**Hand-over note after the customer visit: small moving-head spot**

The customer makes stage lights and sells them by catalogue to mobile DJs, school stages and small clubs. Their buyers carry the lamp in by hand, hang it for an evening and want moving patterns without a specialist.

They want a motorised moving-head spot with a 30 W LED:

- Pan 540° at 200°/s, tilt 270° at 180°/s.
- A hard-edged spot of 12 to 16°, at least 300 lx in open white at 5 m, sharp from 2 m outwards.
- At least six colours and white, at least twelve patterns, five or more of which can spin, and a prism effect. A hall technician changes the spinning patterns with a screwdriver.
- At most 300 × 300 mm in plan and 400 mm high in any position; at most 8 kg.
- It stands on the floor or hangs from 48 to 51 mm tube, on a clamp with an M12 bolt. The safety bond needs a fixing of its own.
- 100 to 240 V through a standard IEC lead, about 100 W. DMX in and out on 3-pin XLR. It also runs alone, to music or stored scenes, and is set at the lamp.
- Dry rooms up to 35 °C, six hours an evening, IP20, to IEC 60598-1 and 60598-2-17. The test finger, pressed with 30 N, must not reach or jam anything.
- When it hangs, a hand pushing the head's front rim with 100 N, square to the beam, must break nothing, even at the end of travel.

Volume is 2,000 a year. It should sell for about €450, so factory cost must stay under €180.

The customer assembles in house and has lathes, mills, printers, presses, a paint line and a test room. Regular suppliers do castings, forgings, sheet work, springs, gears, extrusions, plastic and rubber parts, glass, circuit boards, looms and plating.

## Design

**What the head has to swing through**

I start with the envelope. The head needs LED, heat sink, effects and lenses in one line, which comes to about 200 mm. I put the tilt axis near its middle, so that it balances. The front rim then lies 105 mm ahead of the axis at 58 mm radius and sweeps a circle of 120 mm radius. With the axis 238 mm above the ground, the highest point is 358 mm.

At the lower tilt stop the beam points 45.5° below level and the rim reaches 115.3 mm under the axis. The yoke's floor is 118 mm under it, which leaves 2.7 mm. This tight gap stays open until its tolerances are added up: a higher axis, if needed, means longer arms and a larger moment on the pan bearings.

The 100 N push sets the loads:

- With the beam 61° above level, the rim's top is 284 mm above the middle of the upper pan bearing: 28.4 N m.
- About the tilt axis at its stop: 100 N × 105 mm = 10.5 N m. About the pan axis, from which the rim reaches out up to 120 mm: 12 N m.

**Where the tilt motor goes**

An arm seems the natural place. But the motor is 34 mm long and its shaft 22 mm, together 56 mm. From the arm's inner face at 99 mm to the 150 mm that the plan limit allows there are only 51 mm. So the motor rides in the head, 66.6 mm behind the axis, and walks round a pulley fixed to the right arm. There it also balances the front glass. The heat sink sits 12.5 mm off centre to clear the motor's encoder.

**Pan and tilt drives**

I take yoke and head as 3.8 kg at 80 mm radius of gyration, or 0.024 kg m². Reaching 200°/s in 0.2 s takes 0.42 N m. A NEMA 17 motor driven at 1.15 A holds 0.22 N m, so direct drive fails. An HTD 3M belt from 16 to 80 teeth gives 1.1 N m holding and about 0.85 running.

For tilt, 2.7 kg at 70 mm needs 0.21 N m, and 5 mm of imbalance adds 0.13. With 16 to 72 teeth the motor holds 0.21 × 4.5 = 0.94 N m and gives about 0.7 running. Encoders on both motors correct lost steps.

The hollow pan shaft runs in two 6005 bearings with centres 22 mm apart. The push loads the upper one with about 1.4 kN, against a static rating of some 6.5 kN. The shaft, 25 mm outside and 18 mm inside, sees 25 MPa.

The yoke is one folded strip of 2.5 mm S235. Pushed sideways, its worst sections are at the floor's tie slots and post holes. At the post holes 65 mm of width remain: (50 N × 127 mm + 76 N × 35 mm) / 68 mm³ = 133 MPa, if both arms share the load; the tie slots see about the same. One arm alone would see about 230 MPa, close to the 235 MPa at which the steel yields. At the pan stop the push twists the floor as well; that is to be worked out, then tested.

**One and a half turns without a slip ring**

A slip ring would allow endless pan, but nobody asked for it and the cost aim speaks against it. Sixteen leads twist inside the shaft. At 270° from the middle a corner lead, 5.1 mm off centre, runs 24 mm round; over the shaft's 68.5 mm that takes 4 mm of extra length. A slack loop under the shaft gives it up.

A fixed stop can't allow more than one turn. A lug on the pulley therefore drags a loose steel ring between two screw heads, which ends pan 272° to each side. There the push puts 12 N m / 34 mm = 350 N on about 5 mm² of the nylon lug; whether it bears these 70 MPa has yet to be worked out. In tilt, a 12 mm post meets a steel sector half a degree past the travel. The push puts 300 N on the post, 9.5 mm from its plate. Its M5 screw needs about 2 kN of preload to keep the foot from lifting or slipping, well within its proof load of some 8 kN (class 8.8).

**Fourteen patterns in a narrow head**

Spinning patterns need geared holders 25.2 mm across the teeth. Six of them and an open place fit on a 30 mm radius, where neighbours stand 26.0 mm apart. Twelve patterns and an open place on one such wheel would need a 54 mm radius, and the wheel would reach about 120 mm from the beam, far outside the head. So there are two wheels: one is a plain disc with eight patterns cut into it, the other carries six spinning ones. A third wheel holds seven colour filters.

A 60-tooth sun gear, loose on the wheel's shaft, turns all six holders from one motor. The holders run plain in the wheel, which saves six bearings; I accept their play. The spinning wheel weighs about 80 g at 33 mm, and reaching 260°/s in 0.05 s takes 0.008 N m of the motor's 0.035. The prism needs about 0.005 N m against gravity and has 0.023 when its motor rests at half current.

The focus lens slides 12 mm on two ground rods. The pattern planes lie 4 mm apart, and refocusing from far away to 2 m takes 59² / 2000 = 1.7 mm, so the travel is ample. A lead screw gives about 30 N for a carriage that weighs under 1 N. Lenses of 60 and 250 mm make 59 mm together; through the 14.5 mm gate that is a 14° beam.

The LED leaves about 22 W of heat. The fins have 0.034 m²; at 30 W/m²K with the fan they run some 20 K above the air. A thermistor cuts the current back if they get hotter.

**What 2,000 a year allows**

Moulds pay for the covers. Base, arm and head covers are each one moulding used twice, so eight covers need five moulds. They have 2.5 mm walls and 1° draft. The bezel and head covers are PC-ABS, for heat and knocks; the base is flame-retardant ABS, as it surrounds the mains parts.

Frames and plates are laser-cut and folded sheet, which needs no press tools and lets me move a hole. Shafts and bearing seats are turned. The pan housing is die-cast, with its bearing seat bored in one set-up. Motors, belts, bearings, supply, LED, glass and sockets are bought.

**Hanging, mains and leads**

A 3 mm steel bracket takes the M12 clamp, and a separate steel eye takes the safety bond. The push, 355 mm from the bracket, puts 35.5 N m on it: 340 N at each M6 screw, 104 mm apart. At the web's edge that makes 340 N × 36 mm / 60 mm³ = 204 MPa, but DC01 may yield at 140. The bracket needs thicker or stronger steel. The bracket ends 2 mm above the ground, so without its clamp the lamp stands on its feet; two M6 screws free the bracket to fit or remove the clamp. A steel dome over the clamp's bolt keeps a long bolt out of the mains bay.

Mains stays in the base; only motor, fan, LED and sensor leads and the earth go up. The leads part on the arms at two 30-pole plugs and an earth stud, so the head lifts out for service. A display, four buttons and a microphone serve for use without a desk.

**Building it**

The chassis gets its boards, supply and panels, then the bridge with the complete pan unit. The yoke follows, then the loom and the base shells. The head is built on its side plates, lowered into slots in the arms, screwed and plugged in. To change a spinning pattern, four screws free the upper head cover; a wire ring comes out, and the disc leaves through a notch in the plate.

**Check against the brief**

- Pan 540°, tilt 270°: met, with stops at 272° and 135.5° to each side.
- 200 and 180°/s: torque suffices on paper; to be tested with the loom's drag.
- Beam: met, 14°. Sharp from 2 m: met by the focus travel.
- 300 lx at 5 m: estimated at 390 lx; to be tested. The gate's rim gets only about 75% of the middle's light.
- Colours and patterns: met, seven and white, fourteen patterns of which six spin, and a prism. Change by screwdriver: met.
- Plan and height: met, 253 × 243 mm over the base, within a 264 mm circle as the head turns, and 358 mm high.
- 8 kg: estimated at 7 kg; to be weighed.
- Clamp, bond, IEC and XLR fittings: provided; the suspension is to be load-tested.
- Power: 3.4 A × 24 V = 82 W, about 96 W at the mains with 85% efficiency; to be measured.
- DMX, music, stored scenes and setting at the lamp: provided for; to be tested with the software.
- 35 °C for six hours, IP20 and both standards: to be tested.
- Test finger: slots are 3 mm wide, and a 6 mm bow stiffens the rear grille before the fan; to be tested at 30 N.
- 100 N push: the hanging bracket may bend for good and must be strengthened; the pan lug and the twist of the yoke's floor are open. The other worked sections hold; the whole path is to be tested.
- €180: not costed; a priced parts list must show it. Twisted leads, repeated mouldings, plain holders and sheet frames without press tools serve it.

Weak spots are the hanging bracket, the 2.7 mm under the bezel, the twisting loom's life and the thin yoke's sideways stiffness. Before release the loom needs an endurance run and the yoke a deflection sum. There is no brake or transport lock, so the head must be packed with care. As buyers carry the lamp by hand, the customer must be asked whether it needs a tilt latch.

design.py (build123d, millimetres) builds the pieces and their assembly, and ends with product, the parts list, where each made piece names the folder of its shop programs. Its other words: bodies: what moves as one, the first standing still; joins: how the copies of a body hold; joints: a tree, each at 0 in the pose drawn; stops: copies that meet at the end of a range; couples: gears, screws, belts and cables; followers: pushed along until they touch; cables: drawn only; order: each copy with the way it comes from, and how far; show: about six seconds of the product at work; pushed: stays until it is moved on; yearly: how many are made in a year; spec: the ratings, loads, sizes and flows of such a product; drives: what moves each axis; tools: tool points with their payload; unit: two parts of one bought reducer or screw. Part 1 of 5:

FILE: design.py
"""LED moving-head spot, 30 W: base, panning yoke and tilting head with colour, gobo, focus and prism drives."""
import functools
import math

from build123d import *


# ---------------------------------------------------------------- axes
TILT_Z = 238
ELEVATION = 29
PAN_TRAVEL, TILT_TRAVEL = 540, 270
WALL, DRAFT, BLEND = 2.5, 1, 1.2    # of all moulded shells; their inside corners are blended too
SHUT_OFF = 5                    # lean of the faces on which a mould's halves close
SEAM = 0.3                      # gap between two shells
LAP_LIP, LAP_PLAY, LAP_DEEP = 1.2, 0.2, 2          # stepped seams: outer lip, play beside the tongue, overlap
RIB_T, RIB_H = 1.4, 4.5

# ---------------------------------------------------------------- base, outside
FOOT_H, FOOT_TOP_D, FOOT_TIP_D, FOOT_AT = 17, 30, 21, (81, 86)
BASE_X, BASE_Y, BASE_LEAN = 119.5, 121, 2.5
BASE_CORNER = ((72, 121), (99, 87), (BASE_X, 44))      # long curved corner of the plan
BEAD_H, BEAD_W, BEAD_OUT, BEAD_R = 4, 2.5, 0.7, 0.6    # along the lower edge, round the vents
DECK_Z, DECK_R, DECK_HOLE_R = 107, 100, 25
DECK_RING_R, DECK_RIBS = 53, 10                        # under the deck
ROOF = ((105, 101.5), (122, 89), (143, 63))            # dome: radius, height
ARCH_Y = 116                                           # face of the display bay
BAY_Z, BAY_HALF, BAY_FLARE, BAY_BEVEL = 31, 42, 29, 3
WINDOW_HALF, WINDOW_TOP = 55, 75.5
EAR_X, EAR_HALF, EAR_Z, EAR_LEAN = 126.5, 34, 74, 0.1
EAR_SCREW, EAR_SEAT_Z = (119, 23), 84.5
NOSE_SCREW, NOSE_SEAT_Z = (69, 103), 71.5
WELL_D = 9                                             # takes an M4 pan head
SIDE_GAP_HALF = (51, 47.4, 42)                         # opening over the vents: bottom, at the fan, top; its edge leans 3 degrees or more

# ---------------------------------------------------------------- yoke, outside
YOKE_Z, YOKE_R = 109.5, 98
FLOOR_Z = 120
ARM_X, KNEE_Z, KNEE_ANGLE = 99, 162, 63                # inner face of the arms
ARM_SKIN = ((99.5, YOKE_Z), (121, 147), (115.5, 212), (114, TILT_Z))      # radius about the pan axis, height
ARM_HALF = (43, 29)                                    # half width at the foot and at the tilt axis
CAP_R, CAP_FACE_R, CAP_DISH_R = 38, 29.5, 23
CAP_EDGE_X, CAP_X, CAP_DISH = 113, 121, 1.5
ARM_SCREW, ARM_SEAT_X = (24, 175), 107.5
LABEL = ((12, 151), (15, 192))                         # half width and height of the label's recess
FLOOR_HALF, FLOOR_DISC_R, LIP_R, LIP_Z = 43.5, 67, 75, 114
FLOOR_SCREW, DIMPLE_D = (43.5, 26), 28
LIP_GROOVES, LIP_GROOVE_STEP = 10, 10.5

# ---------------------------------------------------------------- head, outside (x along the tilt axis, y up, z along the beam)
FACE_Z, STEP_Z, SEAM_Z, TAIL_Z = 105, 86, 78, -93
RING_R, RING_ROOT, STEP_R = 58, (62, 92), 75.5
DISH_R, DISH_DEEP = 54, 2.5
DISH_BACK_SLOPE = 32                                   # behind the dish's rim, so that the wall runs on round the step
NOSE_R, NOSE_Z, NOSE_BORE_R, MOUTH_R, MOUTH_Z = 41, FACE_Z + 2, 35.5, 30, FACE_Z - 5
WING_TIP, WING_MID = (73, 32), 78
BEZEL_SCREW, BEZEL_SEAT_Z, BEZEL_GATE_LAND = (61, 23), 90.5, (1.3, 6, 2)
HUB_R, HUB_X, HUB_HOLE_R = 39, 96, 29
COVER_SCREW_X, COVER_SCREW_Z, COVER_SEAT_Y, COVER_TAB_Y = 75, 54, 37.5, 34.5
# sections of the head: z, crown, flank, shoulder crease, foot of the facet, edge of the band, middle of the band
HEAD_ROWS = ((TAIL_Z, 62, (33, 56), (59, 44), (71, 31), (74, 30), 78),
             (-72, 82, (38, 71), (68, 59), (80, 38), (85, 37), 92),
             (-45, 88, (39, 74), (71, 62), (82, 39), (87, 38), 94),
             (-10, 84.5, (39, 71), (71, 60), (82, 39), (87, 38), 94),
             (25, 80.5, (38, 68), (70, 57), (81, 39), (86, 38), 93),
             (55, 78, (37, 67), (69, 53), (78, 39), (83, 38), 90),
             (SEAM_Z, 77, (36, 68), (60, 48), (68, 37), (80, 36), 86))
GRILLE_SLOTS, GRILLE_PITCH, GRILLE_W, GRILLE_R = 15, 6, 3, 46
GRILLE_ROWS = ((6, 21), (24, 40))                      # above a bar along the seam, with a cross bar between them
TAIL_RIB = (66, 6)                                     # along the seam, outside: half its length, its height in the middle
VENT_Z = (-40, -74, -80)                               # exhaust slots in the crown
COVER_RIB_Z, COVER_RIB_HALF = (-58, -27, 40), 56       # across the crown

# ---------------------------------------------------------------- sheet and hole sizes
PLATE_T, PANEL_T, FRAME_T, BRACKET_T = 2, 1.5, 2.5, 3
M2_CLEAR, M3_CLEAR, M4_CLEAR, M5_CLEAR, M6_CLEAR = 2.4, 3.4, 4.5, 5.3, 6.6
M3_SUNK, M3_SUNK_RIM = 5.6, 0.35                       # DIN 965: the countersink takes only the head's cone, 1.3 deep
STANDOFF_D = {3: 4.2, 4: 7.1}                          # no screw takes its thread in the sheet: each has a standoff or a nut
CLINCH_HOLE, CLINCH_BODY = {3: 4.2, 4: 5.4, 6: 8.7}, {3: (6.3, 1.5), 4: (7.9, 2), 6: (11, 4)}
BOARD_T, DISC_T, MAGNET_HOLE, STUD_HOLE = 1.6, 1, 3.1, 4
DOWEL_SEAT, DOWEL_HOLE, HUB_BORE = 2.97, 3.02, 5.02    # reamed: press, slip, slip
DOWEL_SLOT = (4.2, 3.2)                                # the second dowel only clocks the pan housing, and floats toward the first
TIE_W, TIE_T, TIE_SLOT = 2.5, 1, (2, 4)                # cable ties, each through two slots

# ---------------------------------------------------------------- base, inside
SIDE_X, SIDE_HALF = 112.5, (53, 45)                    # vented sides of the chassis: outer face, half width below and above
VENT_PITCH, VENT_W, VENT_R, VENT_LENGTHS, FAN_Z = 6, 3, 0.8, (42, 40, 33, 20), 48.5
BASE_FAN, HEAD_FAN = (50, 10, 40), (60, 15, 50)        # size, thickness, hole square
FAN_SCREW_HOLE, FAN_SCREW_HEAD = 5.2, 7.6
BRIDGE_Z, BRIDGE_HALF, BRIDGE_SCREW = 80, 46, (102, 33)
PANEL_Y, PANEL_HALF, PANEL_TOP, PANEL_SCREW = 112, 60, 83, (45, 102)
PANEL_CORNER = (13, 9)                                 # cut off under the roof
LCD_Z, LCD_WINDOW = 59.5, (40, 19)
BUTTON_Z, BUTTON_D, BUTTON_PITCH = 37, 9, 15
KEY_D, KEY_STROKE = 3.5, 0.25                          # plunger of a 6 x 6 tactile switch
BUTTON_FLANGE = (-1.4, -0.4)                           # behind the panel, with room for the switch's tolerance
BUTTONS = [((k - 1.5) * BUTTON_PITCH, BUTTON_Z) for k in range(4)]
MIC_AT, LAMP_AT = (34.5, 61), (34.5, 51)
DISPLAY_POSTS, DISPLAY_GAP = ((52, 34), (-52, 34), (45, 78), (-45, 78)), 15
DISPLAY_SIZE, DISPLAY_CENTRE, SWITCH_H, LCD_HEADER_X = (112, 52), (0, 56), 15, 25.5
LCD_HEADER_H, LCD_FRAME, LCD_GLASS = 2.5, (45, 26, 8.9), (38, 16)             # 0802 module with LED backlight
XLR_AT, XLR_HOLE, XLR_SCREW = ((-33.5, 57.5), (-6.5, 57.5)), 24, (9.5, 12)    # D-size cut-out
XLR_FLANGE, XLR_FRAME_T = (26, 31), 3
INLET_AT, INLET_HOLE, INLET_SCREW = (29.5, 57), (27.4, 31.4), 18              # IEC 60320 C14 with fuse drawer
INLET_TABS, LUG_T = ((-7, 2), (0, 7), (7, 2)), 0.8     # live, earth, neutral
LOCK_WASHER_T, WASHER_T, NUT_H, FOOT_SEAT = 0.5, 0.8, 3.2, 5
POST_H, DRIVER_POST_H = 8, 15                          # standoffs under the boards; the LED driver lies over a bracket screw
MAIN_AT, MAIN_SIZE = (0, -66), (160, 58)
MAIN_HOLES = [(x, y) for x in (-75, 0, 75) for y in (-24.5, 24.5)]
SUPPLY_AT, SUPPLY_HOLE = (0, 58), (47.6, 22.2)         # 2 x 4 inch open frame
DRIVER_AT, DRIVER_HOLE = (64, 0), (25, 18)
EARTH_AT, PANEL_EARTH_AT, ARM_EARTH_AT = (-72, 62), (35, 28), (-18.5, 197)
BRACKET_SCREW_X, BRACKET_DROP, BRACKET_W, BRACKET_WEB, CLAMP_HOLE = 52, 12, 40, 32, 13    # M12 truss clamp
# The clamp is bolted to the bracket before this goes on the base. A stud of up to 23 takes its washer and lock nut (ISO 7089, 10511) inside; a longer bolt goes in with its head inside.
RELIEF_D = 26                                          # in the floor, for the lock nut
POCKET_D, POCKET_DEEP, POCKET_FLAT_D = 54, 6, 14       # a steel dome over the relief
POCKET_SLOPE, POCKET_RADII = 45, (8, 4)                # over the die, over the punch
EYE_X, EYE_W, EYE_WEB, EYE_PAD, EYE_SCREW_Y = -88, 10, 20, 18, 40             # for the link of a safety bond (IEC 60598-2-17)

# ---------------------------------------------------------------- harness
LOOP_Z, LOOP_TIE_Z, LOOP_ROOM, TONGUE_HALF = 33, 50, (10, 10.2), 10           # a slack loop under the pan shaft, tied to a tongue of the bridge
ARM_PLUG_Z, ARM_PLUG, ARM_PLUG_GRIP, TIE_Z = 166, (33, 12, 7.5), 6, 203       # on each arm: a plug for the head's leads, and their tie
REAR_TIE_Y, REAR_TIE_Z, FRONT_TIE_Z, HEAD_TIE_ROOM = 21, (-13, -28), 23, (7.6, 5.2)       # on each side plate, clear of the wheels
FLOOR_TIE_X, FLOOR_TIE_ROOM = 26, (10, 4.4)            # on the yoke's floor, to each side of the shaft's mouth: the twist ends there
HEEL_SLOT, HEEL_SLOT_R = (8, 6), 2                     # through each heel of the yoke: along the floor, up the arm
EDGING_T, EDGING_LIP = 0.6, 1.5                        # the grommet strip that lines it
LINER_T, LINER_L, LINER_FLANGE = 0.5, 6, (1.3, 1)      # a bush with a rounded mouth in each end of the hollow shafts

# ---------------------------------------------------------------- pan and tilt drives
BELT_PITCH, BELT_W, BELT_T, PULLEY_W = 3, 6, 1.2, 8    # HTD 3M
GROOVE_DEEP, GROOVE_R, GROOVE_FLANK, GROOVE_TIP_R = 1.28, 0.91, 7, 0.3        # the pulley groove of HTD 3M
PINION_TEETH, PAN_TEETH, TILT_TEETH, PAN_BELT, TILT_BELT = 16, 80, 72, 300, 276
PINION_Z, PULLEY_Z, BELT_SLOT = 4, 11.5, 3             # pinion and teeth above the motor's face; travel for tensioning
NEMA17, NEMA14 = (42, 31), (35, 26)                    # body, hole square; pilot 22, shaft 5
PAN_MOTOR_L, TILT_MOTOR_L, EFFECT_MOTOR_L = 45, 34, 20
PILOT_HOLE, SHAFT_FLAT = 22.3, 2
PAN_BEARING, TILT_BEARING = (25, 47, 12, 32), (17, 35, 10, 22.8)              # 6005, 6003: bore, outside, width, inner ring
PAN_CLIP, TILT_CLIP = (23.9, 1.2, 1.3), (16.2, 1, 1.1)                        # DIN 471: groove diameter, ring, groove width
SEAT_FIT, BORE_FIT = 0.01, 0.02                        # k5 on the shafts, N7 in the housings
TILT_SHOULDER_R = 0.2                                  # left in the corners of both seats of a 6003, which clears 0.3 at most (ISO 582)
AXIS_SHAFT, REAR_SHAFT, WHEEL_SHAFT, SPIN_SHAFT, LEAD_SCREW_L = 22, 9, 22, 7, 45           # the pan motor's shaft ends clear of the deck
SHOULDER_D, SHOULDER_Z = 7, 2.5                        # on the effect motors' shafts: each hub and gear stops on it, or on a spacer
HOUSING_LIP, HOUSING_DRAFT, SPACER_D, HARNESS_HALF = 3, 1.5, (46.8, 42), 7
PAN_SPACER_L, HOUSING_WALL, HOUSING_FLANGE, HOUSING_PCD = 10, 3.5, (78, 5), 68
INNER_SPACER_D, INNER_COLLAR = (31.5, 25.6), (41.6, 4)
PAN_BORE, PAN_NECK, PAN_FLANGE_D, PAN_SPIGOT, PAN_PULLEY_PCD, YOKE_PCD = 18, 30, 45, 22, 39, 35
STOP_RING_R, STOP_TAB, STOP_R, STOP_ANGLE, LUG = 25, (47, 10), 44, 123, (32, 35.8, 12)
RING_PLAY = 0.6                                        # above the stop ring, and under the lug
GATE_PAD_X, GATE_PAD_D = -27.5, 5
PAN_HALL_X, PAN_HALL_POST, FLAG_W, FLAG_T = 44, 12, 8, 2                      # a flag on the pulley carries the home magnet
SEAT_D, SEAT_PILOT, SEAT_SPIGOT, SEAT_BORE, SEAT_PCD = 54, 42, 33, 29, 48
# Uneven hole patterns clock what carries a stop or a home magnet: pan pulley and yoke on the shaft, sector and seat on the arm each fit one way only.
PAN_PULLEY_ANGLES, YOKE_ANGLES, SEAT_ANGLES = (0, 90, 180, 260), (55, 135, 225, 315), (20, 160, 270)
STUB_BORE, STUB_FLANGE, STUB_NECK, STUB_SPIGOT, STUB_PCD = 13, (35, 3), 21, 16, 28
TILT_STOP_R, TILT_STOP_D, TILT_STOP_L, OVERRUN = 35.5, 12, 12, 0.5
SECTOR_R, SECTOR_SPACER = 37.5, 7
TILT_HALL_Z, SENSOR_POST = 32.5, 5
HUB_D, HUB_L, HUB_SPIGOT, HUB_NOSE, HUB_PCD, HUB_ANGLES = 16, 6.5, 7, 1, 11.5, (60, 180, 300)
ENCODER_R, ENCODER_SLOTS, FOIL_T = 15, 24, 0.5
ENCODER_SIZE, ENCODER_CENTRE, FORK_Y, FORK_SIZE = (40, 20), (0, 19), 15.5, (8, 10, 9.9)
HALL_HOLES, HALL_SIZE = (7, 15), (-3, 27, 13)          # from the sensor along the board

# ---------------------------------------------------------------- head, inside
SIDE_PLATE_X, TAB_Y, TAB_W, SIDE_WING_Z = 64, 38, 14, (-40, 26)               # the tabs' screws lie outside the tilt pulley and its belt
LAMP_PLATE_Z, GOBO_PLATE_Z, LENS_PLATE_Z = -22, 7.5, 66                       # rear faces
TAB_REACH, NOTCH_X = 9, 54
LENS_PLATE_SCREW, SIDE_EARTH_AT, FOCUS_LEAD_AT, GOBO_NOTCH = (74, 12), (0, 50), (43, -32), (12, 50)
LED_Z, LED_SCREW, SINK_X, SINK_SIZE = -47, (12.5, -10), -12.5, (58, 90, 24)
PAD_T = 0.2                                            # under the LED, within LED_T
LED_T, LED_FACE_D, CONDENSER_EDGE, FOCUS_EDGE, FRONT_LENS_EDGE, WIRE = 1.5, 6.3, 2, 4.5, 4, 1
SINK_BASE, FINS, FIN_T, FIN_PITCH = 5, 10, 1.75, 6.25
SINK_POSTS, THERMISTOR_AT = ((0, -39), (-31.25, 35), (6.25, 35)), (-25, 20)
CONDENSER_D, CONDENSER_Z, FIELD_LENS_Z, TUBE_D, TUBE_SPIGOT = 20, -40, -16, 24.4, 22.3       # the flat faces of the two lenses lie outward
CONDENSER_CLEAR, FIELD_CLEAR, TUBE_LEDGE = 17.6, 18.4, 0.7
# The condenser overfills the gate at both gobo wheels: the gate's rim is lit with 75% of the middle's brightness.
# Focus and front lens make 59 mm together: a hard-edged beam of 14 degrees through the gate, 480 lm, 9,700 lx at 1 m.
# The focal plane runs from z = -11 to 0, which takes in both gobo wheels from 1.5 m on.
CONDENSER_CROWN, FIELD_CROWN, FOCUS_CROWN, FRONT_CROWN = 6, 2.5, 2.7, 1.9
PITCH_R, WHEEL_R, GOBO_WHEEL_R, GATE_D, OPEN_AT = 30, 39.5, 43, 14.5, -90     # the open place lies toward -y of each wheel
COLOUR_HOLE, FIXED_OPEN_D = 17, 16                     # behind the gate, which is in the rotating wheel, the beam is wider
WHEEL_SPREAD = 50                                      # colour and fixed gobo wheel, to each side of straight down
FIXED_Z, CARRIER_Z, KEEPER_Z, FIXED_T = -9.1, -6, -0.5, 0.6                   # rear faces; thickness of the fixed gobo wheel
FIXED_PATTERNS = ("dots", "star", "bars", "spokes", "triangle", "ring", "window", "cone")
TURNING_PATTERNS = ("trio", "sparkle", "fan", "line", "spiral", "petals")
COLOURS, FIXED_GOBOS, TURNING_GOBOS = 7, len(FIXED_PATTERNS), len(TURNING_PATTERNS)
FILTER_D, GOBO_D, GOBO_T, HOLDER_D = 19, 18, 0.3, 22
MODULE, BACKLASH, SUN_TEETH, HOLDER_TEETH = 0.6, 0.15, 60, 40
GEAR_PLAY, GOBO_SEAT, HOLDER_TEETH_W, SUN_W, SUN_PLAY, SPIN_Z, SPIN_W = 0.15, -0.6, 3, 8, 0.5, 1.5, 2.2
SUN_BORE, SUN_HUB_Z, SUN_BLEND = 7.2, 2.2, 1
RING_D, RING_BORE, CATCHES, CATCH_W = 18.8, 19, 3, 3   # the gobo's wire ring lies behind catches in the holder's bore
WHEEL_MAGNET_R, SPACER_R, SPACER_GAPS = 36, 38.5, (1.5, 3.5, 6.5)
ROD_AT, ROD_D, SCREW_AT, SCREW_LEAD = (26, -12), 6, (0, -39), 2
ROD_PLAY, BUSH_D, GUIDE_SLOT_L, GUIDE_FLOAT = 0.2, 10.6, 5, 1                 # a long bush on the right rod; a short slot on the left, in which it floats to each side
FOCUS_Z, CARRIAGE_L, FOCUS_TRAVEL, FOCUS_LENS_D, NUT_SCREW_X = 35, 25, 12, 28, 7
FOCUS_LENS_Z, NUT_BOSS, NUT_T, FOCUS_CLAMP_X = 1.5, 8, 3, 19
PRISM_ARM, PRISM_PIVOT, PRISM_SWING, PRISM_D = 45, 148, 50, 34
FORK_ROOT, FORK_R, FORK_HORN = 18, 26, 14              # the arm's tail straddles a bezel post, its stop at both ends
BARREL_Z, BARREL_D, BARREL_BORE, BARREL_BREAK, FRONT_LENS_D = 90, 64, 45, 0.3, 50
CLAMP_R, CLAMP_T = 44, 1
CUSHION_T, CUSHION_ROOM = 2, 1.4                       # foam on the land of each clamped lens and under the condenser tube, squeezed by 30%


# ================================================================ helpers
def polar(r, angle):
    return r * math.cos(math.radians(angle)), r * math.sin(math.radians(angle))


def tan(angle):
    return math.tan(math.radians(angle))


def four(x, y):
    return [(x, y), (-x, y), (-x, -y), (x, -y)]


def both(points):
    """A half outline (x >= 0, from the bottom up) and its mirror image."""
    return [*points, *((-x, y) for x, y in reversed(points) if x)]


def upward(face):
    return face if face.normal_at().Z > 0 else -face


def creases(part):
    """The edges at which two faces meet at an angle."""
    normals = {}
    for face in part.faces():
        for edge in face.edges():
            normals.setdefault(edge, []).append(face.normal_at(edge @ 0.5))
    return [edge for edge, pair in normals.items() if pair[0].get_angle(pair[-1]) > 5]


def outline(points, radius=0):
    """A polygon with rounded corners."""
    area = sum(a[0] * b[1] - b[0] * a[1] for a, b in zip(points, [*points[1:], points[0]]))
    with BuildSketch() as sketch:
        Polygon(*(points if area > 0 else points[::-1]), align=None)
        if radius:
            fillet(sketch.vertices(), radius)
    return sketch.sketch


def turned(profile, axis=Axis.Z):
    """A profile of (radius, height) revolved about Z, or of (x, radius) about X."""
    with BuildPart() as part:
        with BuildSketch(Plane.XZ):
            add(outline(profile))
        revolve(axis=axis)
    return part.part


def peg(d, z0, z1, draft=DRAFT):
    """A drafted round post or core pin: d across at z0, narrower toward z1."""
    return turned([(0, z0), (d / 2, z0), (d / 2 - abs(z1 - z0) * tan(draft), z1), (0, z1)])


def screw_well(seat, top, bottom, d=WELL_D, hole=4.5):
    """The room for a screw's head above its seat, and the hole below."""
    return turned([(0, bottom - 1), (hole / 2, bottom - 1), (hole / 2, seat), (d / 2, seat), (d / 2 + (top - seat) * tan(DRAFT), top), (0, top)])


def well_boss(bottom, top, d=WELL_D + 4):
    return turned([(0, bottom), (d / 2, bottom), (d / 2 + (top - bottom) * tan(DRAFT), top), (0, top)])


def fold(plane, centre, start, sweep, t, half, proud=0):
    """The round of a fold in sheet t thick, inner radius t: an arc about centre on that plane, half wide to each side."""
    with BuildPart() as part:
        with BuildSketch(plane):
            with BuildLine():
                inner = CenterArc(centre, t - proud, start, sweep)
                outer = CenterArc(centre, 2 * t + proud, start, sweep)
                Line(inner @ 0, outer @ 0)
                Line(inner @ 1, outer @ 1)
            make_face()
        extrude(amount=half, both=True)
    return part.part


def holes(d, places):
    with BuildSketch() as sketch:
        with Locations(*places):
            Circle(d / 2)
    return sketch.sketch


def tie_slots(wide, places, slot=TIE_SLOT):
    """Two slots at each place, for a tie round leads that are so wide and run along y."""
    with BuildSketch() as sketch:
        with Locations(*places):
            with GridLocations(wide + slot[0], 0, 2, 1):
                RectangleRounded(*slot, 0.5)
    return sketch.sketch


def rib_section(root, tip):
    """Across a drafted rib that stands on y = root and reaches down to y = tip."""
    return outline(both([(RIB_T / 2 - (root - tip) * tan(DRAFT / 2), tip), (RIB_T / 2, root)]))


def from_x(x):
    """All that lies beyond x, seen from the middle."""
    with BuildPart() as room:
        with Locations((x + math.copysign(BASE_Y, x), 0)):
            Box(2 * BASE_Y, 4 * BASE_Y, 4 * BASE_Y)
    return room.part


def rebate(plan, out, start):
    """The room for a mating tongue, on the -x side of a seam across y."""
    with BuildPart() as room:
        extrude(plan(LAP_LIP), amount=LAP_DEEP + SEAM, dir=(0, -out, 0))
        add(from_x(-start), mode=Mode.INTERSECT)
    return room.part


def lapped(shell, plan, out, start):
    """Steps a seam that faces +y (out 1) or -y (-1), from x = start outward: a tongue on one side and a rebate on the other, so that the shell
    mates with its own copy. plan(inset): what lies that far under the skin at the seam."""
    band = plan(LAP_LIP + LAP_PLAY) - plan(WALL - 0.1)
    seam = Sketch(shell.faces().filter_by(Axis.Y).group_by(Axis.Y)[-1 if out > 0 else 0])
    with BuildPart() as tongue:
        extrude((band & seam).faces(), amount=LAP_DEEP, dir=(0, out, 0))
        add(from_x(start + SEAM), mode=Mode.INTERSECT)
    with BuildPart() as part:
        add(shell)
        add(tongue.part)
        add(rebate(plan, out, start), mode=Mode.SUBTRACT)
    return part.part


def square(side, centre=(0, 0), angle=0):
    """The four corners of a motor's or fan's hole pattern."""
    return [shifted(centre, side / math.sqrt(2), angle + 45 + 90 * k) for k in range(4)]


def shifted(point, r, angle):
    return point[0] + polar(r, angle)[0], point[1] + polar(r, angle)[1]


def on_floor(at, points):
    return [(at[0] + x, at[1] + y) for x, y in points]


def belt_centres(length, large, small):
    """Centre distance of two pulleys of these tooth counts in a belt of that length."""
    big, little = large * BELT_PITCH / math.pi, small * BELT_PITCH / math.pi
    free = length - math.pi * (big + little) / 2
    return round((free + math.sqrt(free ** 2 - 2 * (big - little) ** 2)) / 4, 1)


def pulley_r(teeth):
    """Tip radius of an HTD 3M pulley."""
    return teeth * BELT_PITCH / (2 * math.pi) - 0.38


def pulley_outline(teeth):
    """Each groove has a round root, straight flanks that open outward, and rounded tips; one lies on +x."""
    tip = pulley_r(teeth)
    root = Vector(tip - GROOVE_DEEP + GROOVE_R, 0)
    along, across = Vector(polar(1, GROOVE_FLANK)), Vector(polar(1, GROOVE_FLANK + 90))
    beside = root + across * (GROOVE_R + GROOVE_TIP_R)
    flank = math.sqrt((tip - GROOVE_TIP_R) ** 2 - beside.dot(across) ** 2) - beside.dot(along)
    centre = beside + along * flank
    side = [root + across * GROOVE_R, centre - across * GROOVE_TIP_R, centre + (centre.normalized() - across).normalized() * GROOVE_TIP_R, centre.normalized() * tip]
    other = [Vector(p.X, -p.Y) for p in side]
    pitch = [Edge.make_three_point_arc(*other[:0:-1]), Edge.make_line(other[1], other[0]), Edge.make_three_point_arc(other[0], (tip - GROOVE_DEEP, 0), side[0]),
             Edge.make_line(side[0], side[1]), Edge.make_three_point_arc(*side[1:]), Edge.make_three_point_arc(side[3], polar(tip, 180 / teeth), other[3].rotate(Axis.Z, 360 / teeth))]
    return upward(Face(Wire([edge.rotate(Axis.Z, 360 * k / teeth) for k in range(teeth) for edge in pitch])))


def gear_outline(teeth):
    """Involute teeth, 20 degrees, thinned by half the backlash; one tooth stands on +x."""
    pitch = MODULE * teeth / 2
    base, root, tip = pitch * math.cos(math.radians(20)), pitch - 1.25 * MODULE, pitch + MODULE
    roll = lambda r: math.degrees(math.tan(a := math.acos(min(base / r, 1))) - a)
    half = lambda r: 90 / teeth - math.degrees(BACKLASH / 4 / pitch) + roll(pitch) - roll(r)
    edges = []
    for k in range(teeth):
        a = 360 * k / teeth
        rise, fall = ([polar(r, a + way * half(r)) for r in (root, pitch, tip)] for way in (-1, 1))
        edges += [Edge.make_three_point_arc(*rise), Edge.make_line(rise[2], fall[2]), Edge.make_three_point_arc(*fall[::-1]),
                  Edge.make_line(fall[0], polar(root, a + 360 / teeth - half(root)))]
    return Face(Wire(edges))


# ================================================================ sizes that follow
CHASSIS_TOP, BRIDGE_TOP, BOARDS_Z, DRIVER_Z = FOOT_H + PLATE_T, BRIDGE_Z + PLATE_T, FOOT_H + POST_H, FOOT_H + DRIVER_POST_H
SUPPLY_HOLES, DRIVER_HOLES = four(*SUPPLY_HOLE), four(*DRIVER_HOLE)
PAN_C, TILT_C = belt_centres(PAN_BELT, PAN_TEETH, PINION_TEETH), belt_centres(TILT_BELT, TILT_TEETH, PINION_TEETH)
UPPER_BEARING_Z = BRIDGE_Z - PAN_BEARING[2]
LOWER_BEARING_Z = UPPER_BEARING_Z - PAN_SPACER_L - PAN_BEARING[2]
PAN_FLANGE_Z, FRAME_TOP = BRIDGE_Z + PULLEY_Z + PULLEY_W, YOKE_Z + FRAME_T
HEEL = (ARM_X - (KNEE_Z - FRAME_TOP) / tan(KNEE_ANGLE) - FRAME_T * tan(KNEE_ANGLE / 2), FRAME_TOP + FRAME_T)      # centre of the yoke's lower fold
HOUSING_SCREWS = [polar(HOUSING_PCD / 2, 45 + 90 * k) for k in range(4)]
HOUSING_DOWELS = [polar(HOUSING_PCD / 2, a) for a in (90, 270)]
PAN_PULLEY_SCREWS = [polar(PAN_PULLEY_PCD / 2, a) for a in PAN_PULLEY_ANGLES]
YOKE_SCREWS = [polar(YOKE_PCD / 2, a) for a in YOKE_ANGLES]
STOP_SCREWS = [polar(STOP_R, s * STOP_ANGLE) for s in (1, -1)]
SEAT_SCREWS = [polar(SEAT_PCD / 2, a) for a in SEAT_ANGLES]
STUB_SCREWS = [polar(STUB_PCD / 2, 45 + 90 * k) for k in range(4)]
HUB_SCREWS = [polar(HUB_PCD / 2, a) for a in HUB_ANGLES]
CLAMP_SCREWS = [polar(CLAMP_R, 90 + 120 * k) for k in range(3)]
SIDE_OUT = SIDE_PLATE_X + PLATE_T
SEAT_STEP_X = SIDE_PLATE_X + PULLEY_Z + PULLEY_W       # the tilt pulley lies against this step
SEAT_NOSE_X, SECTOR_X = SEAT_STEP_X - 10, SEAT_STEP_X - SECTOR_SPACER - PLATE_T
TILT_BEARING_X = SEAT_NOSE_X + 0.5
COLOUR_AT, FIXED_AT = (polar(PITCH_R, -90 + s * WHEEL_SPREAD) for s in (-1, 1))
COLOUR_TURN, FIXED_TURN = 180 - WHEEL_SPREAD, WHEEL_SPREAD                    # of each wheel's own x
GOBO_AT = (0, PITCH_R)
SPIN_AT = (MODULE * SUN_TEETH, PITCH_R)
PRISM_AT, PRISM_TURN = polar(PRISM_ARM, PRISM_PIVOT), PRISM_PIVOT - 90 + PRISM_SWING
LAMP_FRONT, GOBO_FRONT, LENS_FRONT = (z + PANEL_T for z in (LAMP_PLATE_Z, GOBO_PLATE_Z, LENS_PLATE_Z))
LAMP_TAB_Z, GOBO_TAB_Z = LAMP_PLATE_Z - TAB_REACH, GOBO_FRONT + TAB_REACH
COLOUR_Z, PRISM_Z = (z + SHOULDER_Z + HUB_L for z in (LAMP_PLATE_Z, LENS_PLATE_Z))
FIXED_SPACER_L, GOBO_SPACER_L = FIXED_Z + FIXED_T - HUB_NOSE - LAMP_PLATE_Z - SHOULDER_Z, GOBO_FRONT - SHOULDER_Z - CARRIER_Z - HUB_NOSE
HEAD_FAN_SCREWS = square(HEAD_FAN[2], (SINK_X, 0))
LED_SCREWS = [LED_SCREW, (-LED_SCREW[0], -LED_SCREW[1])]
RODS = [ROD_AT, (-ROD_AT[0], ROD_AT[1])]
ENCODER_HOLES = square(NEMA17[1])[:2]
BOARD_POSTS, DRIVER_POSTS = on_floor(MAIN_AT, MAIN_HOLES) + on_floor(SUPPLY_AT, SUPPLY_HOLES), on_floor(DRIVER_AT, DRIVER_HOLES)
BRACKET_SCREWS = [*((s * BRACKET_SCREW_X, 0) for s in (1, -1)), *((EYE_X, s * EYE_SCREW_Y) for s in (1, -1))]      # hanging bracket, safety eye
XLR_HOLES = [(s * XLR_SCREW[0], -s * XLR_SCREW[1]) for s in (1, -1)]
XLR_SCREWS = [p for place in XLR_AT for p in on_floor(place, XLR_HOLES)]
INLET_SCREWS = [(INLET_AT[0] + s * INLET_SCREW, INLET_AT[1]) for s in (1, -1)]
HALL_CENTRE = ((HALL_SIZE[0] + HALL_SIZE[1]) / 2, 0)
HOUSING_L = BRIDGE_Z - LOWER_BEARING_Z + HOUSING_LIP
PAN_TIP_Z, PAN_TOP_Z = LOWER_BEARING_Z - 3.5, FRAME_TOP - LINER_FLANGE[1]
PAN_SLEEVE_Z = PLATE_T + PLATE_T + RING_PLAY - PULLEY_Z                       # the sleeve keeps the stop ring down
STUB_TIP_X = TILT_BEARING_X + TILT_BEARING[2] + 3.5
TAB_SCREWS = [(s * TAB_Y, z) for z in (LAMP_TAB_Z, GOBO_TAB_Z) for s in (1, -1)]
SINK_THREADS = [*LED_SCREWS, *HEAD_FAN_SCREWS, *SINK_POSTS, THERMISTOR_AT]
TUBE_Z, TUBE_TIP_Z = LED_Z + LED_T + CUSHION_ROOM, FIELD_LENS_Z + 0.5
HOLDER_W = KEEPER_Z - CARRIER_Z - PANEL_T - 2 * GEAR_PLAY
SUN_Z = CARRIER_Z + PANEL_T + GEAR_PLAY
NUT_SCREWS = [(s * NUT_SCREW_X, SCREW_AT[1]) for s in (1, -1)]
FOCUS_CLAMP_SCREWS, FOCUS_CLAMP_Z = [(s * FOCUS_CLAMP_X, 0) for s in (1, -1)], FOCUS_LENS_Z + FOCUS_EDGE + CUSHION_ROOM
LENS_PLATE_SCREWS = [(LENS_PLATE_SCREW[0], s * LENS_PLATE_SCREW[1]) for s in (1, -1)]


def slot_angle(k, patterns):
    """Place k on a wheel with so many patterns and the open place 0."""
    return OPEN_AT + 360 * k / (patterns + 1)


COLOUR_MAGNET, FIXED_MAGNET, GOBO_MAGNET = slot_angle(5.5, COLOURS), slot_angle(5.5, FIXED_GOBOS), slot_angle(4.5, TURNING_GOBOS)
SPACERS = [polar(SPACER_R, slot_angle(k, TURNING_GOBOS)) for k in SPACER_GAPS]
# Hall boards of the wheels: where the sensor lies, and the way the board runs from there
COLOUR_HALL = (shifted(COLOUR_AT, WHEEL_MAGNET_R, COLOUR_TURN + COLOUR_MAGNET), 180)
FIXED_HALL = (shifted(FIXED_AT, WHEEL_MAGNET_R, FIXED_TURN - FIXED_MAGNET), 0)
GOBO_HALL = (shifted(GOBO_AT, SPACER_R, GOBO_MAGNET), 240)


def hall_holes(at, way):
    return [shifted(at, s, way) for s in HALL_HOLES]


def head_ties(side):
    """The three ties on the right side plate (side 1) or the left (-1)."""
    return [*((side * REAR_TIE_Y, z) for z in REAR_TIE_Z), (0, FRONT_TIE_Z)]


# ================================================================ base shells
def base_plan(inset=0):
    nose, mid, side = BASE_CORNER
    with BuildSketch() as plan:
        with BuildLine():
            Polyline((0, BASE_Y), (0, 0), (BASE_X, 0), side)
            ThreePointArc(side, mid, nose)
            Line(nose, (0, BASE_Y))
        make_face()
        fillet([v for v in plan.vertices() if v.X > 1 and v.Y > 1], 22)
        mirror(about=Plane.YZ)
        mirror(about=Plane.XZ)
        if inset:
            offset(amount=-inset)
    return upward(plan.face())


def bay_outline(grow):
    """The display bay, a trapezoid that opens upward."""
    foot = BAY_HALF + grow * tan(45 - BAY_FLARE / 2)
    return outline(both([(foot, BAY_Z - grow), (foot + (90 + grow) * tan(BAY_FLARE), BAY_Z + 90)]), 5 + grow)


def side_gap():
    """The opening over a vented side of the chassis."""
    low, mid, high = SIDE_GAP_HALF
    with BuildSketch() as gap:
        with BuildLine():
            Polyline((-low, FOOT_H), (-low - 0.5, 0), (low + 0.5, 0), (low, FOOT_H))
            ThreePointArc((low, FOOT_H), (mid, FAN_Z), (high, EAR_Z))
            Line((high, EAR_Z), (-high, EAR_Z))
            ThreePointArc((-high, EAR_Z), (-mid, FAN_Z), (-low, FOOT_H))
        make_face()
    return gap.sketch


def roof_section(inset):
    """Half the section of deck and dome, so far under the skin."""
    crest, mid, eave = [(r - inset * math.cos(math.radians(a)), z - inset * math.sin(math.radians(a))) for (r, z), a in zip(ROOF, (55, 50, 35))]
    with BuildSketch() as roof:
        with BuildLine():
            Polyline(eave, (eave[0], 0), (0, 0), (0, DECK_Z - inset), (DECK_R - 0.45 * inset, DECK_Z - inset), crest)
            ThreePointArc(crest, mid, eave)
        make_face()
    return roof.sketch


@functools.cache
def base_body(inset=0):
    """The base as one solid; with an inset, the room under a skin of that thickness."""
    below = 1 if inset else 0
    with BuildPart() as dome:
        with BuildSketch(Plane.XZ):
            add(roof_section(inset))
        revolve(axis=Axis.Z)
        fillet([e for e in dome.edges().filter_by(GeomType.CIRCLE) if e.arc_center.Z > ROOF[1][1] and e.is_closed], 2 * BLEND)
    with BuildPart() as body:
        with BuildSketch(Plane.XY.offset(FOOT_H - below)):
            add(base_plan(inset))
        extrude(amount=100, taper=BASE_LEAN)
        for z, half, x in ((EAR_Z - below, EAR_HALF, EAR_X), (100, EAR_HALF - 9, EAR_X - (100 - EAR_Z) * EAR_LEAN)):        # ears
            with BuildSketch(Plane.XY.offset(z)):
                RectangleRounded(2 * (x - inset), 2 * (half - inset), 7 - inset)
        loft()
        add(dome.part.rotate(Axis.Z, 90), mode=Mode.INTERSECT)
        bay = Plane((0, inset - ARCH_Y - BAY_Z * tan(DRAFT), 0), x_dir=(1, 0, 0), z_dir=(0, -1, tan(DRAFT)))
        for depth, grow in ((0, 0), (10, 2 * BAY_BEVEL)):
            with BuildSketch(bay.offset(depth)):
                add(bay_outline(0.9 * inset + grow))
        loft(mode=Mode.SUBTRACT)
        if inset in (0, WALL):                                            # eave, ears, and the arch and bevel of the bay
            fillet([e for e in creases(body.part) if round(e.bounding_box().max.Z) > EAR_Z or FOOT_H + 1 < e.center().Z < EAR_Z - below - 0.5], BLEND)
    return body.part


def window_outline():
    knee = BAY_Z + 1 + (WINDOW_HALF - BAY_HALF + 0.6) / tan(BAY_FLARE)
    return outline(both([(BAY_HALF - 0.6, BAY_Z + 1), (WINDOW_HALF, knee), (WINDOW_HALF, WINDOW_TOP)]), 4)


SHELL_WELLS = [((s * x, -y), seat) for s in (1, -1) for (x, y), seat in ((EAR_SCREW, EAR_SEAT_Z), (NOSE_SCREW, NOSE_SEAT_Z))]


def deck_seam(inset):
    """The base's section at the seam, so far under its skin."""
    with BuildSketch(Plane.XZ.offset(SEAM / 2)) as plan:
        add(roof_section(inset))
        mirror(about=Plane.YZ)
        add(outline(both([(EAR_X - inset + (EAR_Z - z) * EAR_LEAN, z) for z in (EAR_Z - 1, DECK_Z)])), mode=Mode.INTERSECT)
    return plan.sketch


def deck_ribs():
    """A ring round the pan pulley, and spokes from it to the roof."""
    with BuildPart() as ribs:
        with BuildSketch(Plane.YZ.offset(DECK_RING_R)):
            add(rib_section(DECK_Z, DECK_Z - WALL - RIB_H))
        spoke = extrude(amount=BASE_Y - DECK_RING_R, mode=Mode.PRIVATE)
        with PolarLocations(0, DECK_RIBS, 180 / DECK_RIBS):
            add(spoke)
        with BuildSketch(Plane.XZ):
            with Locations((DECK_RING_R, 0)):
                add(rib_section(DECK_Z, DECK_Z - WALL - RIB_H))
        revolve(axis=Axis.Z)
    return ribs.part


def make_base_shell():
    """Front and rear half are one moulding: the window shows the display or the sockets."""
    with BuildPart() as shell:
        add(base_body())
        with BuildPart() as bead:                                         # along the lower edge and round the vents
            with BuildSketch(Plane.XY.offset(FOOT_H)):
                add(base_plan(-BEAD_OUT))
            extrude(amount=EAR_Z + BEAD_H - FOOT_H, taper=BASE_LEAN)
            with BuildSketch(Plane.YZ):
                add(side_gap())
                offset(amount=BEAD_W)
                with Locations((0, FOOT_H)):
                    Rectangle(3 * BASE_Y, 2 * BEAD_H)
            extrude(amount=EAR_X, both=True, mode=Mode.INTERSECT)
            fillet([e for e in creases(bead.part) if e.center().Z > FOOT_H + 1 and abs(e.center().X) + abs(e.center().Y) > BASE_X - 5], BEAD_R)
        with BuildPart(mode=Mode.SUBTRACT) as room:
            add(base_body(WALL))
            for place, seat in SHELL_WELLS:
                with Locations(place):
                    add(well_boss(seat - WALL, DECK_Z, WELL_D + 5), mode=Mode.SUBTRACT)
            fillet([e for e in room.edges().filter_by(GeomType.BSPLINE) if e.is_closed], BLEND)        # roots of the bosses that stand free
            add(deck_ribs(), mode=Mode.SUBTRACT)
        split(bisect_by=Plane.XZ.offset(SEAM / 2))
        for place, seat in SHELL_WELLS:
            with Locations(place):
                add(screw_well(seat, DECK_Z, seat - WALL), mode=Mode.SUBTRACT)
        with BuildSketch(Plane.YZ):
            add(side_gap())
        extrude(amount=EAR_X + 5, both=True, mode=Mode.SUBTRACT)
        with BuildSketch(Plane.XZ.offset(ARCH_Y - 6)):
            add(window_outline())
        extrude(amount=8, mode=Mode.SUBTRACT)
        with Locations((0, 0, DECK_Z)):
            Hole(DECK_HOLE_R, 2 * WALL)
    return lapped(shell.part, deck_seam, 1, DECK_HOLE_R - 1)


def make_foot():
    """Rubber cone, hollow round its screw."""
    with BuildPart() as foot:
        add(turned([(2.25, FOOT_H), (FOOT_TOP_D / 2, FOOT_H), (FOOT_TIP_D / 2, 0), (6.5, 0), (6, FOOT_H - FOOT_SEAT), (2.25, FOOT_H - FOOT_SEAT)]))
        fillet(foot.edges().filter_by(GeomType.CIRCLE).group_by(Axis.Z)[0].sort_by(SortBy.RADIUS)[-1], 2)
    return foot.part


# ================================================================ yoke covers
def arm_x(z):
    """The inner face of an arm at that height."""
    return ARM_X - max(KNEE_Z - z, 0) / tan(KNEE_ANGLE)


def arm_half(z):
    return ARM_HALF[0] + (ARM_HALF[1] - ARM_HALF[0]) * (z - YOKE_Z) / (TILT_Z - YOKE_Z)


def between_arms(grow=0):
    """The room between the two arms."""
    with BuildPart() as room:
        with BuildSketch(Plane.XZ):
            add(outline(both([(arm_x(60) + grow, 60), (ARM_X + grow, KNEE_Z), (ARM_X + grow, 340)])))
        extrude(amount=150, both=True)
    return room.part


def arm_skin(inset):
    (r0, z0), *rest = ARM_SKIN
    below = 1 if inset else 0
    foot = (r0 - 1.15 * inset - below * (rest[0][0] - r0) / (rest[0][1] - z0), z0 - below)
    return turned([(0, foot[1]), foot, *((r - 1.05 * inset, z) for r, z in rest), (0, TILT_Z)]).rotate(Axis.Z, 180)


@functools.cache
def arm_body(inset=0):
    """One arm with its round cap, run on toward the middle of the yoke."""
    run_on = 60 - inset
    with BuildPart() as body:
        with BuildSketch(Plane.YZ.offset(run_on)):
            add(outline(both([(arm_half(z) - inset + (ARM_X - run_on) * tan(DRAFT), z) for z in (100, TILT_Z + 5)])))
        extrude(amount=70, taper=DRAFT)
        add(arm_skin(inset), mode=Mode.INTERSECT)
        if inset in (0, WALL):
            fillet([e for e in body.edges() if e.bounding_box().min.X > run_on + 1 and YOKE_Z + 1 < e.center().Z < TILT_Z - 1
                    and (abs(e.center().Y) > 1 or abs(e.center().Z - ARM_SKIN[1][1]) < 1)], BLEND)
        rim = CAP_R - inset
        crown = [(CAP_X, CAP_FACE_R), (CAP_X, CAP_DISH_R), (CAP_X - CAP_DISH, CAP_DISH_R - 0.3), (CAP_X - CAP_DISH, 0)]
        if inset:
            crown = [(CAP_X - 1.3 * inset, CAP_FACE_R - 0.1 * inset), (CAP_X - 1.3 * inset, 0)]
        with BuildPart(mode=Mode.PRIVATE) as cap:
            add(turned([(run_on + 20, 0), (run_on + 20, rim + 0.3), (CAP_EDGE_X - 0.4 * inset, rim - 0.3), *crown], Axis.X))
            if inset in (0, WALL):
                fillet([e for e in cap.edges().filter_by(GeomType.CIRCLE) if e.arc_center.X > ARM_X and e.radius > CAP_DISH_R + 1], 2 * BLEND)
        with Locations((0, 0, TILT_Z)):
            add(cap.part)
    return body.part


ARM_WELLS = [Plane.YZ.location * Pos(s * ARM_SCREW[0], ARM_SCREW[1]) for s in (1, -1)]


def make_arm_cover():
    with BuildPart() as cover:
        add(arm_body())
        with BuildPart(mode=Mode.SUBTRACT):
            add(arm_body(WALL))
            with Locations(*ARM_WELLS):
                add(well_boss(ARM_SEAT_X - WALL, CAP_X + 2), mode=Mode.SUBTRACT)
        add(between_arms(), mode=Mode.SUBTRACT)
        with Locations(*ARM_WELLS):
            add(screw_well(ARM_SEAT_X, CAP_X + 2, ARM_SEAT_X - WALL), mode=Mode.SUBTRACT)
        with BuildPart(mode=Mode.SUBTRACT):                               # recess for the label
            with BuildSketch(Plane.YZ.offset(CAP_EDGE_X)):
                add(outline(both(LABEL), 2))
            extrude(amount=12)
            add(arm_skin(0.6), mode=Mode.SUBTRACT)
    return cover.part


@functools.cache
def floor_body(inset=0):
    """The yoke's floor: a band between the arms, a round middle and a lip in front and behind."""
    low, top = YOKE_Z - (1 if inset else 0), FLOOR_Z - inset
    with BuildPart() as body:
        with BuildSketch(Plane.XZ):
            with BuildLine():
                inner = [(0, low), (0, top), (FLOOR_DISC_R - 0.35 * inset, top), (LIP_R - 0.35 * inset, LIP_Z - inset)]
                if inset:
                    Polyline(*inner, (YOKE_R - 0.2 - inset, LIP_Z - inset), (YOKE_R - inset, low), close=True)
                else:                                                     # rolled rim
                    Polyline((YOKE_R - 0.1, LIP_Z - 1), (YOKE_R, low), *inner, (YOKE_R - 5, LIP_Z))
                    ThreePointArc((YOKE_R - 5, LIP_Z), (YOKE_R - 2, LIP_Z + 1), (YOKE_R - 0.1, LIP_Z - 1))
            make_face()
        revolve(axis=Axis.Z)
        with BuildPart():                                                 # the band, with a slope along each edge
            with BuildSketch(Plane.YZ):
                edge = [(FLOOR_HALF + 7 - 1.3 * inset, LIP_Z - 0.5 - inset), (FLOOR_HALF + 2 - 0.6 * inset, top)]
                add(outline(both([(edge[0][0], LIP_Z - 2 - inset), *edge])))
            extrude(amount=YOKE_R, both=True)
            add(turned([(0, LIP_Z - 6), (YOKE_R - 1 - inset, LIP_Z - 6), (YOKE_R - 1.2 - inset, LIP_Z + 1 - inset), (YOKE_R - 7 - inset, top + 1), (0, top + 1)]), mode=Mode.INTERSECT)
        if not inset:                                                     # both edges of the slope round the middle
            fillet([e for e in body.edges().filter_by(GeomType.CIRCLE) if round(e.radius) in (FLOOR_DISC_R, LIP_R)], 2 * BLEND)
    return body.part


def arm_notches():
    """Their sides lean in, as the arms do."""
    with BuildPart() as notches:
        for half, level, room in ((FLOOR_HALF, YOKE_Z, 0), (HARNESS_HALF + EDGING_LIP, FLOOR_Z, EDGING_T)):      # the arms; the heels' grommet strips
            with BuildPart():
                with BuildSketch(Plane.YZ):
                    add(outline(both([(half + SEAM + (level - z) * tan(SHUT_OFF), z) for z in (YOKE_Z - 1, FLOOR_Z + 1)])))
                extrude(amount=EAR_X, both=True)
                add(between_arms(-SEAM - room), mode=Mode.SUBTRACT)
    return notches.part


def make_floor_cover():
    with BuildPart() as cover:
        add(floor_body())
        with BuildSketch(Plane.XY.offset(FLOOR_Z - 1)):                   # bars
            with Locations(*four(66, FLOOR_HALF + 0.5)):
                Rectangle(28, 4.6)
        extrude(amount=2, taper=20)
        fillet(cover.edges().group_by(Axis.Z)[-1], BEAD_R)
        add(floor_body(WALL), mode=Mode.SUBTRACT)
        add(arm_notches(), mode=Mode.SUBTRACT)
        with BuildSketch(Plane.XY.offset(LIP_Z - 0.8)):                   # radial grooves in the lips
            for middle in (90, 270):
                with PolarLocations(84, LIP_GROOVES, middle - (LIP_GROOVES - 1) * LIP_GROOVE_STEP / 2, LIP_GROOVES * LIP_GROOVE_STEP):
                    Rectangle(15, 2)
        extrude(amount=0.9, mode=Mode.SUBTRACT)
        with Locations((0, 0, FLOOR_Z)):
            Hole(DIMPLE_D / 2, 0.7)
            with Locations(*four(*FLOOR_SCREW)):
                Hole(2.25, WALL + 1)
    return cover.part

# ================================================================ head shells
def smooth(xs, ys, x):
    """The value at x on a curve through the given ones that never overshoots them."""
    rates = [(ys[i + 1] - ys[i]) / (xs[i + 1] - xs[i]) for i in range(len(xs) - 1)]
    slopes = [rates[0], *(2 * p * q / (p + q) if p * q > 0 else 0 for p, q in zip(rates, rates[1:])), rates[-1]]
    k = max(0, min(sum(v <= x for v in xs) - 1, len(xs) - 2))
    h = xs[k + 1] - xs[k]
    t = (x - xs[k]) / h
    return (1 + 2 * t) * (1 - t) ** 2 * ys[k] + t * (1 - t) ** 2 * h * slopes[k] + t * t * (3 - 2 * t) * ys[k + 1] + t * t * (t - 1) * h * slopes[k + 1]


def head_points(z):
    rows = [((0, crown), *corners, (band, 0)) for _, crown, *corners, band in HEAD_ROWS]
    return [tuple(smooth([r[0] for r in HEAD_ROWS], [r[i][k] for r in rows], z) for k in (0, 1)) for i in range(6)]


def band_arc(edge, middle):
    """Three points of the side band, which leans in from the seam."""
    return edge, (0.32 * edge[0] + 0.68 * middle[0], (edge[1] + middle[1]) / 2), middle


def head_section(z, inset, blend=0):
    """The upper half of the head across the beam; the inset follows the slope along it."""
    inward = ((0, 1), (0.43, 0.9), (0.55, 0.9), (0.6, 1), (0.9, 1), (1, 0))
    points = []
    for p, a, b, (u, v) in zip(head_points(z), head_points(z - 1), head_points(z + 1), inward):
        step = inset * math.hypot(1, math.dist(a, b) / 2)
        points.append((p[0] - u * step, p[1] - v * step))
    crown, flank, crease, foot, edge, middle = points
    middle = (middle[0], -1 if inset else 0)
    left = lambda *ps: [(-x, y) for x, y in ps]
    with BuildSketch(Plane.XY.offset(z)) as section:
        with BuildLine():
            roof = Spline(crease, flank, crown, *left(flank, crease), mode=Mode.PRIVATE if blend else Mode.ADD)
            if blend:                                                     # the shoulder's round starts so far to each side of the crease
                roof = roof.trim(blend / roof.length, 1 - blend / roof.length)
                add(roof)
                corner, crease = crease, tuple(Vector(crease) + (Vector(foot) - Vector(crease)).normalized() * blend)[:2]
                Bezier(crease, corner, roof @ 0)
                Bezier(roof @ 1, *left(corner, crease))
            Polyline(*left(crease, foot, edge))
            ThreePointArc(*left(*band_arc(edge, middle)))
            Line(*left(middle), middle)
            ThreePointArc(*band_arc(edge, middle)[::-1])
            Polyline(edge, foot, crease)
        make_face()
    return section.sketch


@functools.cache
def head_body(inset=0):
    """The upper half of the head behind the bezel."""
    tail, nose = TAIL_Z - 10, SEAM_Z - SEAM + (1 if inset else 0)
    blend = BLEND if inset == WALL else 0
    with BuildPart() as body:
        loft([head_section(tail + (nose - tail) * k / 16, inset, blend) for k in range(17)])
        split(bisect_by=Plane((0, 0, TAIL_Z + inset), z_dir=(0, -tan(DRAFT), 1)))
        if blend:                                                         # inside the edges of both bands, then round the tail
            along = [e for e in body.edges() if e.bounding_box().size.Z > SEAM_Z and e.center().Y > 0]
            fillet(sorted(along, key=lambda e: abs(e.center().X))[-2:], 1.25 * blend)
            fillet([e for e in body.faces().sort_by(Axis.Z)[0].edges() if e.center().Y > 0], blend)
    return body.part


COVER_WELLS = [Pos(x, 0, z) * Rot(-90, 0, 0) for x, z in four(COVER_SCREW_X, COVER_SCREW_Z)]


def cover_grille():
    """Air inlet in the tail: two rows of closed slots."""
    with BuildSketch(Plane.XY.offset(TAIL_Z - 2)) as slots:
        for k in range(GRILLE_SLOTS):
            x = (k - GRILLE_SLOTS // 2) * GRILLE_PITCH
            for low, high in GRILLE_ROWS:
                high = min(high, math.sqrt(GRILLE_R ** 2 - x * x))
                if high - low > GRILLE_W:
                    with Locations((x, (low + high) / 2)):
                        SlotOverall(high - low, GRILLE_W, rotation=90)
    return slots.sketch


def tail_rib():
    """A bow that stiffens the grille's bar, so that a hand can't press it onto the fan."""
    half, high = TAIL_RIB
    with BuildPart() as rib:
        with BuildSketch(Plane.XZ):
            with BuildLine():
                ThreePointArc((-half, TAIL_Z + 1), (0, TAIL_Z - high), (half, TAIL_Z + 1))
                Line((half, TAIL_Z + 1), (-half, TAIL_Z + 1))
            make_face()
        extrude(amount=-WALL)
    return rib.part


def collars(inset=0):
    """Half a collar round each tilt seat, its face drafted."""
    half, low = HUB_X - inset, -1 if inset else 0
    with BuildPart() as part:
        with BuildSketch():
            add(outline(both([(half - low * tan(DRAFT), low), (half - 2 * HUB_R * tan(DRAFT), 2 * HUB_R)])))
        extrude(amount=2 * HUB_R, both=True)
        add(turned([(-2 * half, 0), (-2 * half, HUB_R - inset), (2 * half, HUB_R - inset), (2 * half, 0)], Axis.X).rotate(Axis.X, -90), mode=Mode.INTERSECT)
        if inset in (0, WALL):
            fillet(part.edges().filter_by(GeomType.LINE, reverse=True), BLEND)
    return part.part


def hub_hole():
    """The opening round a tilt seat. At the seam its edge runs out on a leaning tangent"""
    y, z = polar(HUB_HOLE_R, 90 - SHUT_OFF)
    foot = z + (y + HUB_HOLE_R) * tan(SHUT_OFF)
    with BuildSketch() as hole:
        with BuildLine():
            ThreePointArc((y, -z), (HUB_HOLE_R, 0), (y, z))
            Polyline((y, z), (-HUB_HOLE_R, foot), (-HUB_HOLE_R, -foot), (y, -z))
        make_face()
    return hole.sketch


def cover_seam(inset):
    """The head's plan at the seam of its covers, so far under the skin."""
    skin = head_body().faces().sort_by(Axis.Y)[0].edges().sort_by(Axis.X)[-1]
    inward = -math.copysign(90, (skin % 0.5).Z)
    side = sorted((skin @ (k / 30) + (skin % (k / 30)).rotate(Axis.Y, inward) * inset for k in range(31)), key=lambda p: p.Z)
    with BuildSketch(Plane.XZ) as plan:
        with BuildLine():
            band = Spline(*((p.X, p.Z) for p in side))
            Polyline(band @ 1, (0, side[-1].Z), (0, side[0].Z), band @ 0)
        make_face()
        mirror(about=Plane.YZ)
        with Locations((0, TAIL_Z + inset)):
            Rectangle(2 * HUB_X, WALL, align=(Align.CENTER, Align.MAX), mode=Mode.SUBTRACT)
        Rectangle(2 * (HUB_X - inset), 2 * (HUB_R - inset))
    return plan.sketch


def bezel_rim(inset):
    """The bezel's outline at its rear edge, so far under the skin."""
    crown, edge, middle = HEAD_ROWS[-1][1], *HEAD_ROWS[-1][5:]
    with BuildSketch(Plane.XY.offset(SEAM_Z)) as rim:
        Circle(crown - inset)
        add(wing_section(0, edge, middle, inset))
    return rim.sketch


def bezel_rebate():
    with BuildPart() as room:
        extrude(bezel_rim(LAP_LIP), amount=LAP_DEEP + SEAM, dir=(0, 0, -1))
    return room.part


def cover_rib(z):
    with BuildPart() as rib:
        with BuildSketch(Plane((0, 0, z), x_dir=(0, 0, -1), z_dir=(1, 0, 0))):
            add(rib_section(head_points(z)[0][1], COVER_TAB_Y))
        extrude(amount=COVER_RIB_HALF, both=True)
        extrude(head_section(z, WALL + RIB_H), amount=RIB_T, both=True, mode=Mode.SUBTRACT)
    return rib.part


def make_head_cover():
    """Upper and lower cover are one moulding."""
    with BuildPart() as cover:
        add(head_body())
        add(collars())
        add(tail_rib())
        with BuildPart(mode=Mode.SUBTRACT):
            add(head_body(WALL))
            add(collars(WALL))
            add([cover_rib(z) for z in COVER_RIB_Z], mode=Mode.SUBTRACT)
            with Locations(*COVER_WELLS):
                add(well_boss(COVER_TAB_Y, 70, 11), mode=Mode.SUBTRACT)
        with Locations(*COVER_WELLS):
            add(screw_well(COVER_SEAT_Y, 70, COVER_TAB_Y, 7, 3.4), mode=Mode.SUBTRACT)
        with BuildSketch(Plane.YZ):
            add(hub_hole())
        extrude(amount=HUB_X + 1, both=True, mode=Mode.SUBTRACT)
        extrude(cover_grille(), amount=WALL + 4, dir=(0, 0, 1), mode=Mode.SUBTRACT)
        with BuildSketch(Plane.ZX.offset(55)):
            with Locations(*((z, 0) for z in VENT_Z)):
                SlotOverall(50, 3, rotation=90)
        extrude(amount=35, mode=Mode.SUBTRACT)
        add(bezel_rebate(), mode=Mode.SUBTRACT)
    return lapped(cover.part, cover_seam, -1, LAP_DEEP)


def wing_section(z, edge, middle, inset):
    edge, middle = (edge[0] - 1.05 * inset, edge[1] - inset), (middle - 1.05 * inset, 0)
    with BuildSketch(Plane.XY.offset(z)) as section:
        with BuildLine():
            ThreePointArc((edge[0], -edge[1]), middle, edge)
            Line(edge, (-edge[0], edge[1]))
            ThreePointArc((-edge[0], edge[1]), (-middle[0], 0), (-edge[0], -edge[1]))
            Line((-edge[0], -edge[1]), (edge[0], -edge[1]))
        make_face()
    return section.sketch


@functools.cache
def bezel_body(inset=0):
    """Stepped rings and the two wings."""
    crown, edge, middle = HEAD_ROWS[-1][1], *HEAD_ROWS[-1][5:]
    rear, face = SEAM_Z - (1 if inset else 0), FACE_Z - inset
    with BuildPart() as body:
        loft([wing_section(rear, edge, middle, inset), wing_section(face, WING_TIP, WING_MID, inset)])
        with BuildPart() as rings:
            add(turned([(0, rear), (crown - inset, rear), (STEP_R - 0.9 * inset, STEP_Z - 0.7 * inset), (RING_ROOT[0] - 0.8 * inset, RING_ROOT[1] - 0.75 * inset),
                        (RING_R - 0.8 * inset, face), (0, face)]).rotate(Axis.Z, 90))
            fillet([e for e in rings.edges().filter_by(GeomType.CIRCLE) if rear + 1 < e.arc_center.Z < face - 1], BLEND)
        if inset == WALL:                                                 # behind the face, and in the wings' corners
            fillet([e for e in creases(body.part) if e.center().Z > face - 0.1 or e.center().Z > SEAM_Z and abs(e.center().X) > WING_TIP[0] - WALL], BLEND)
    return body.part
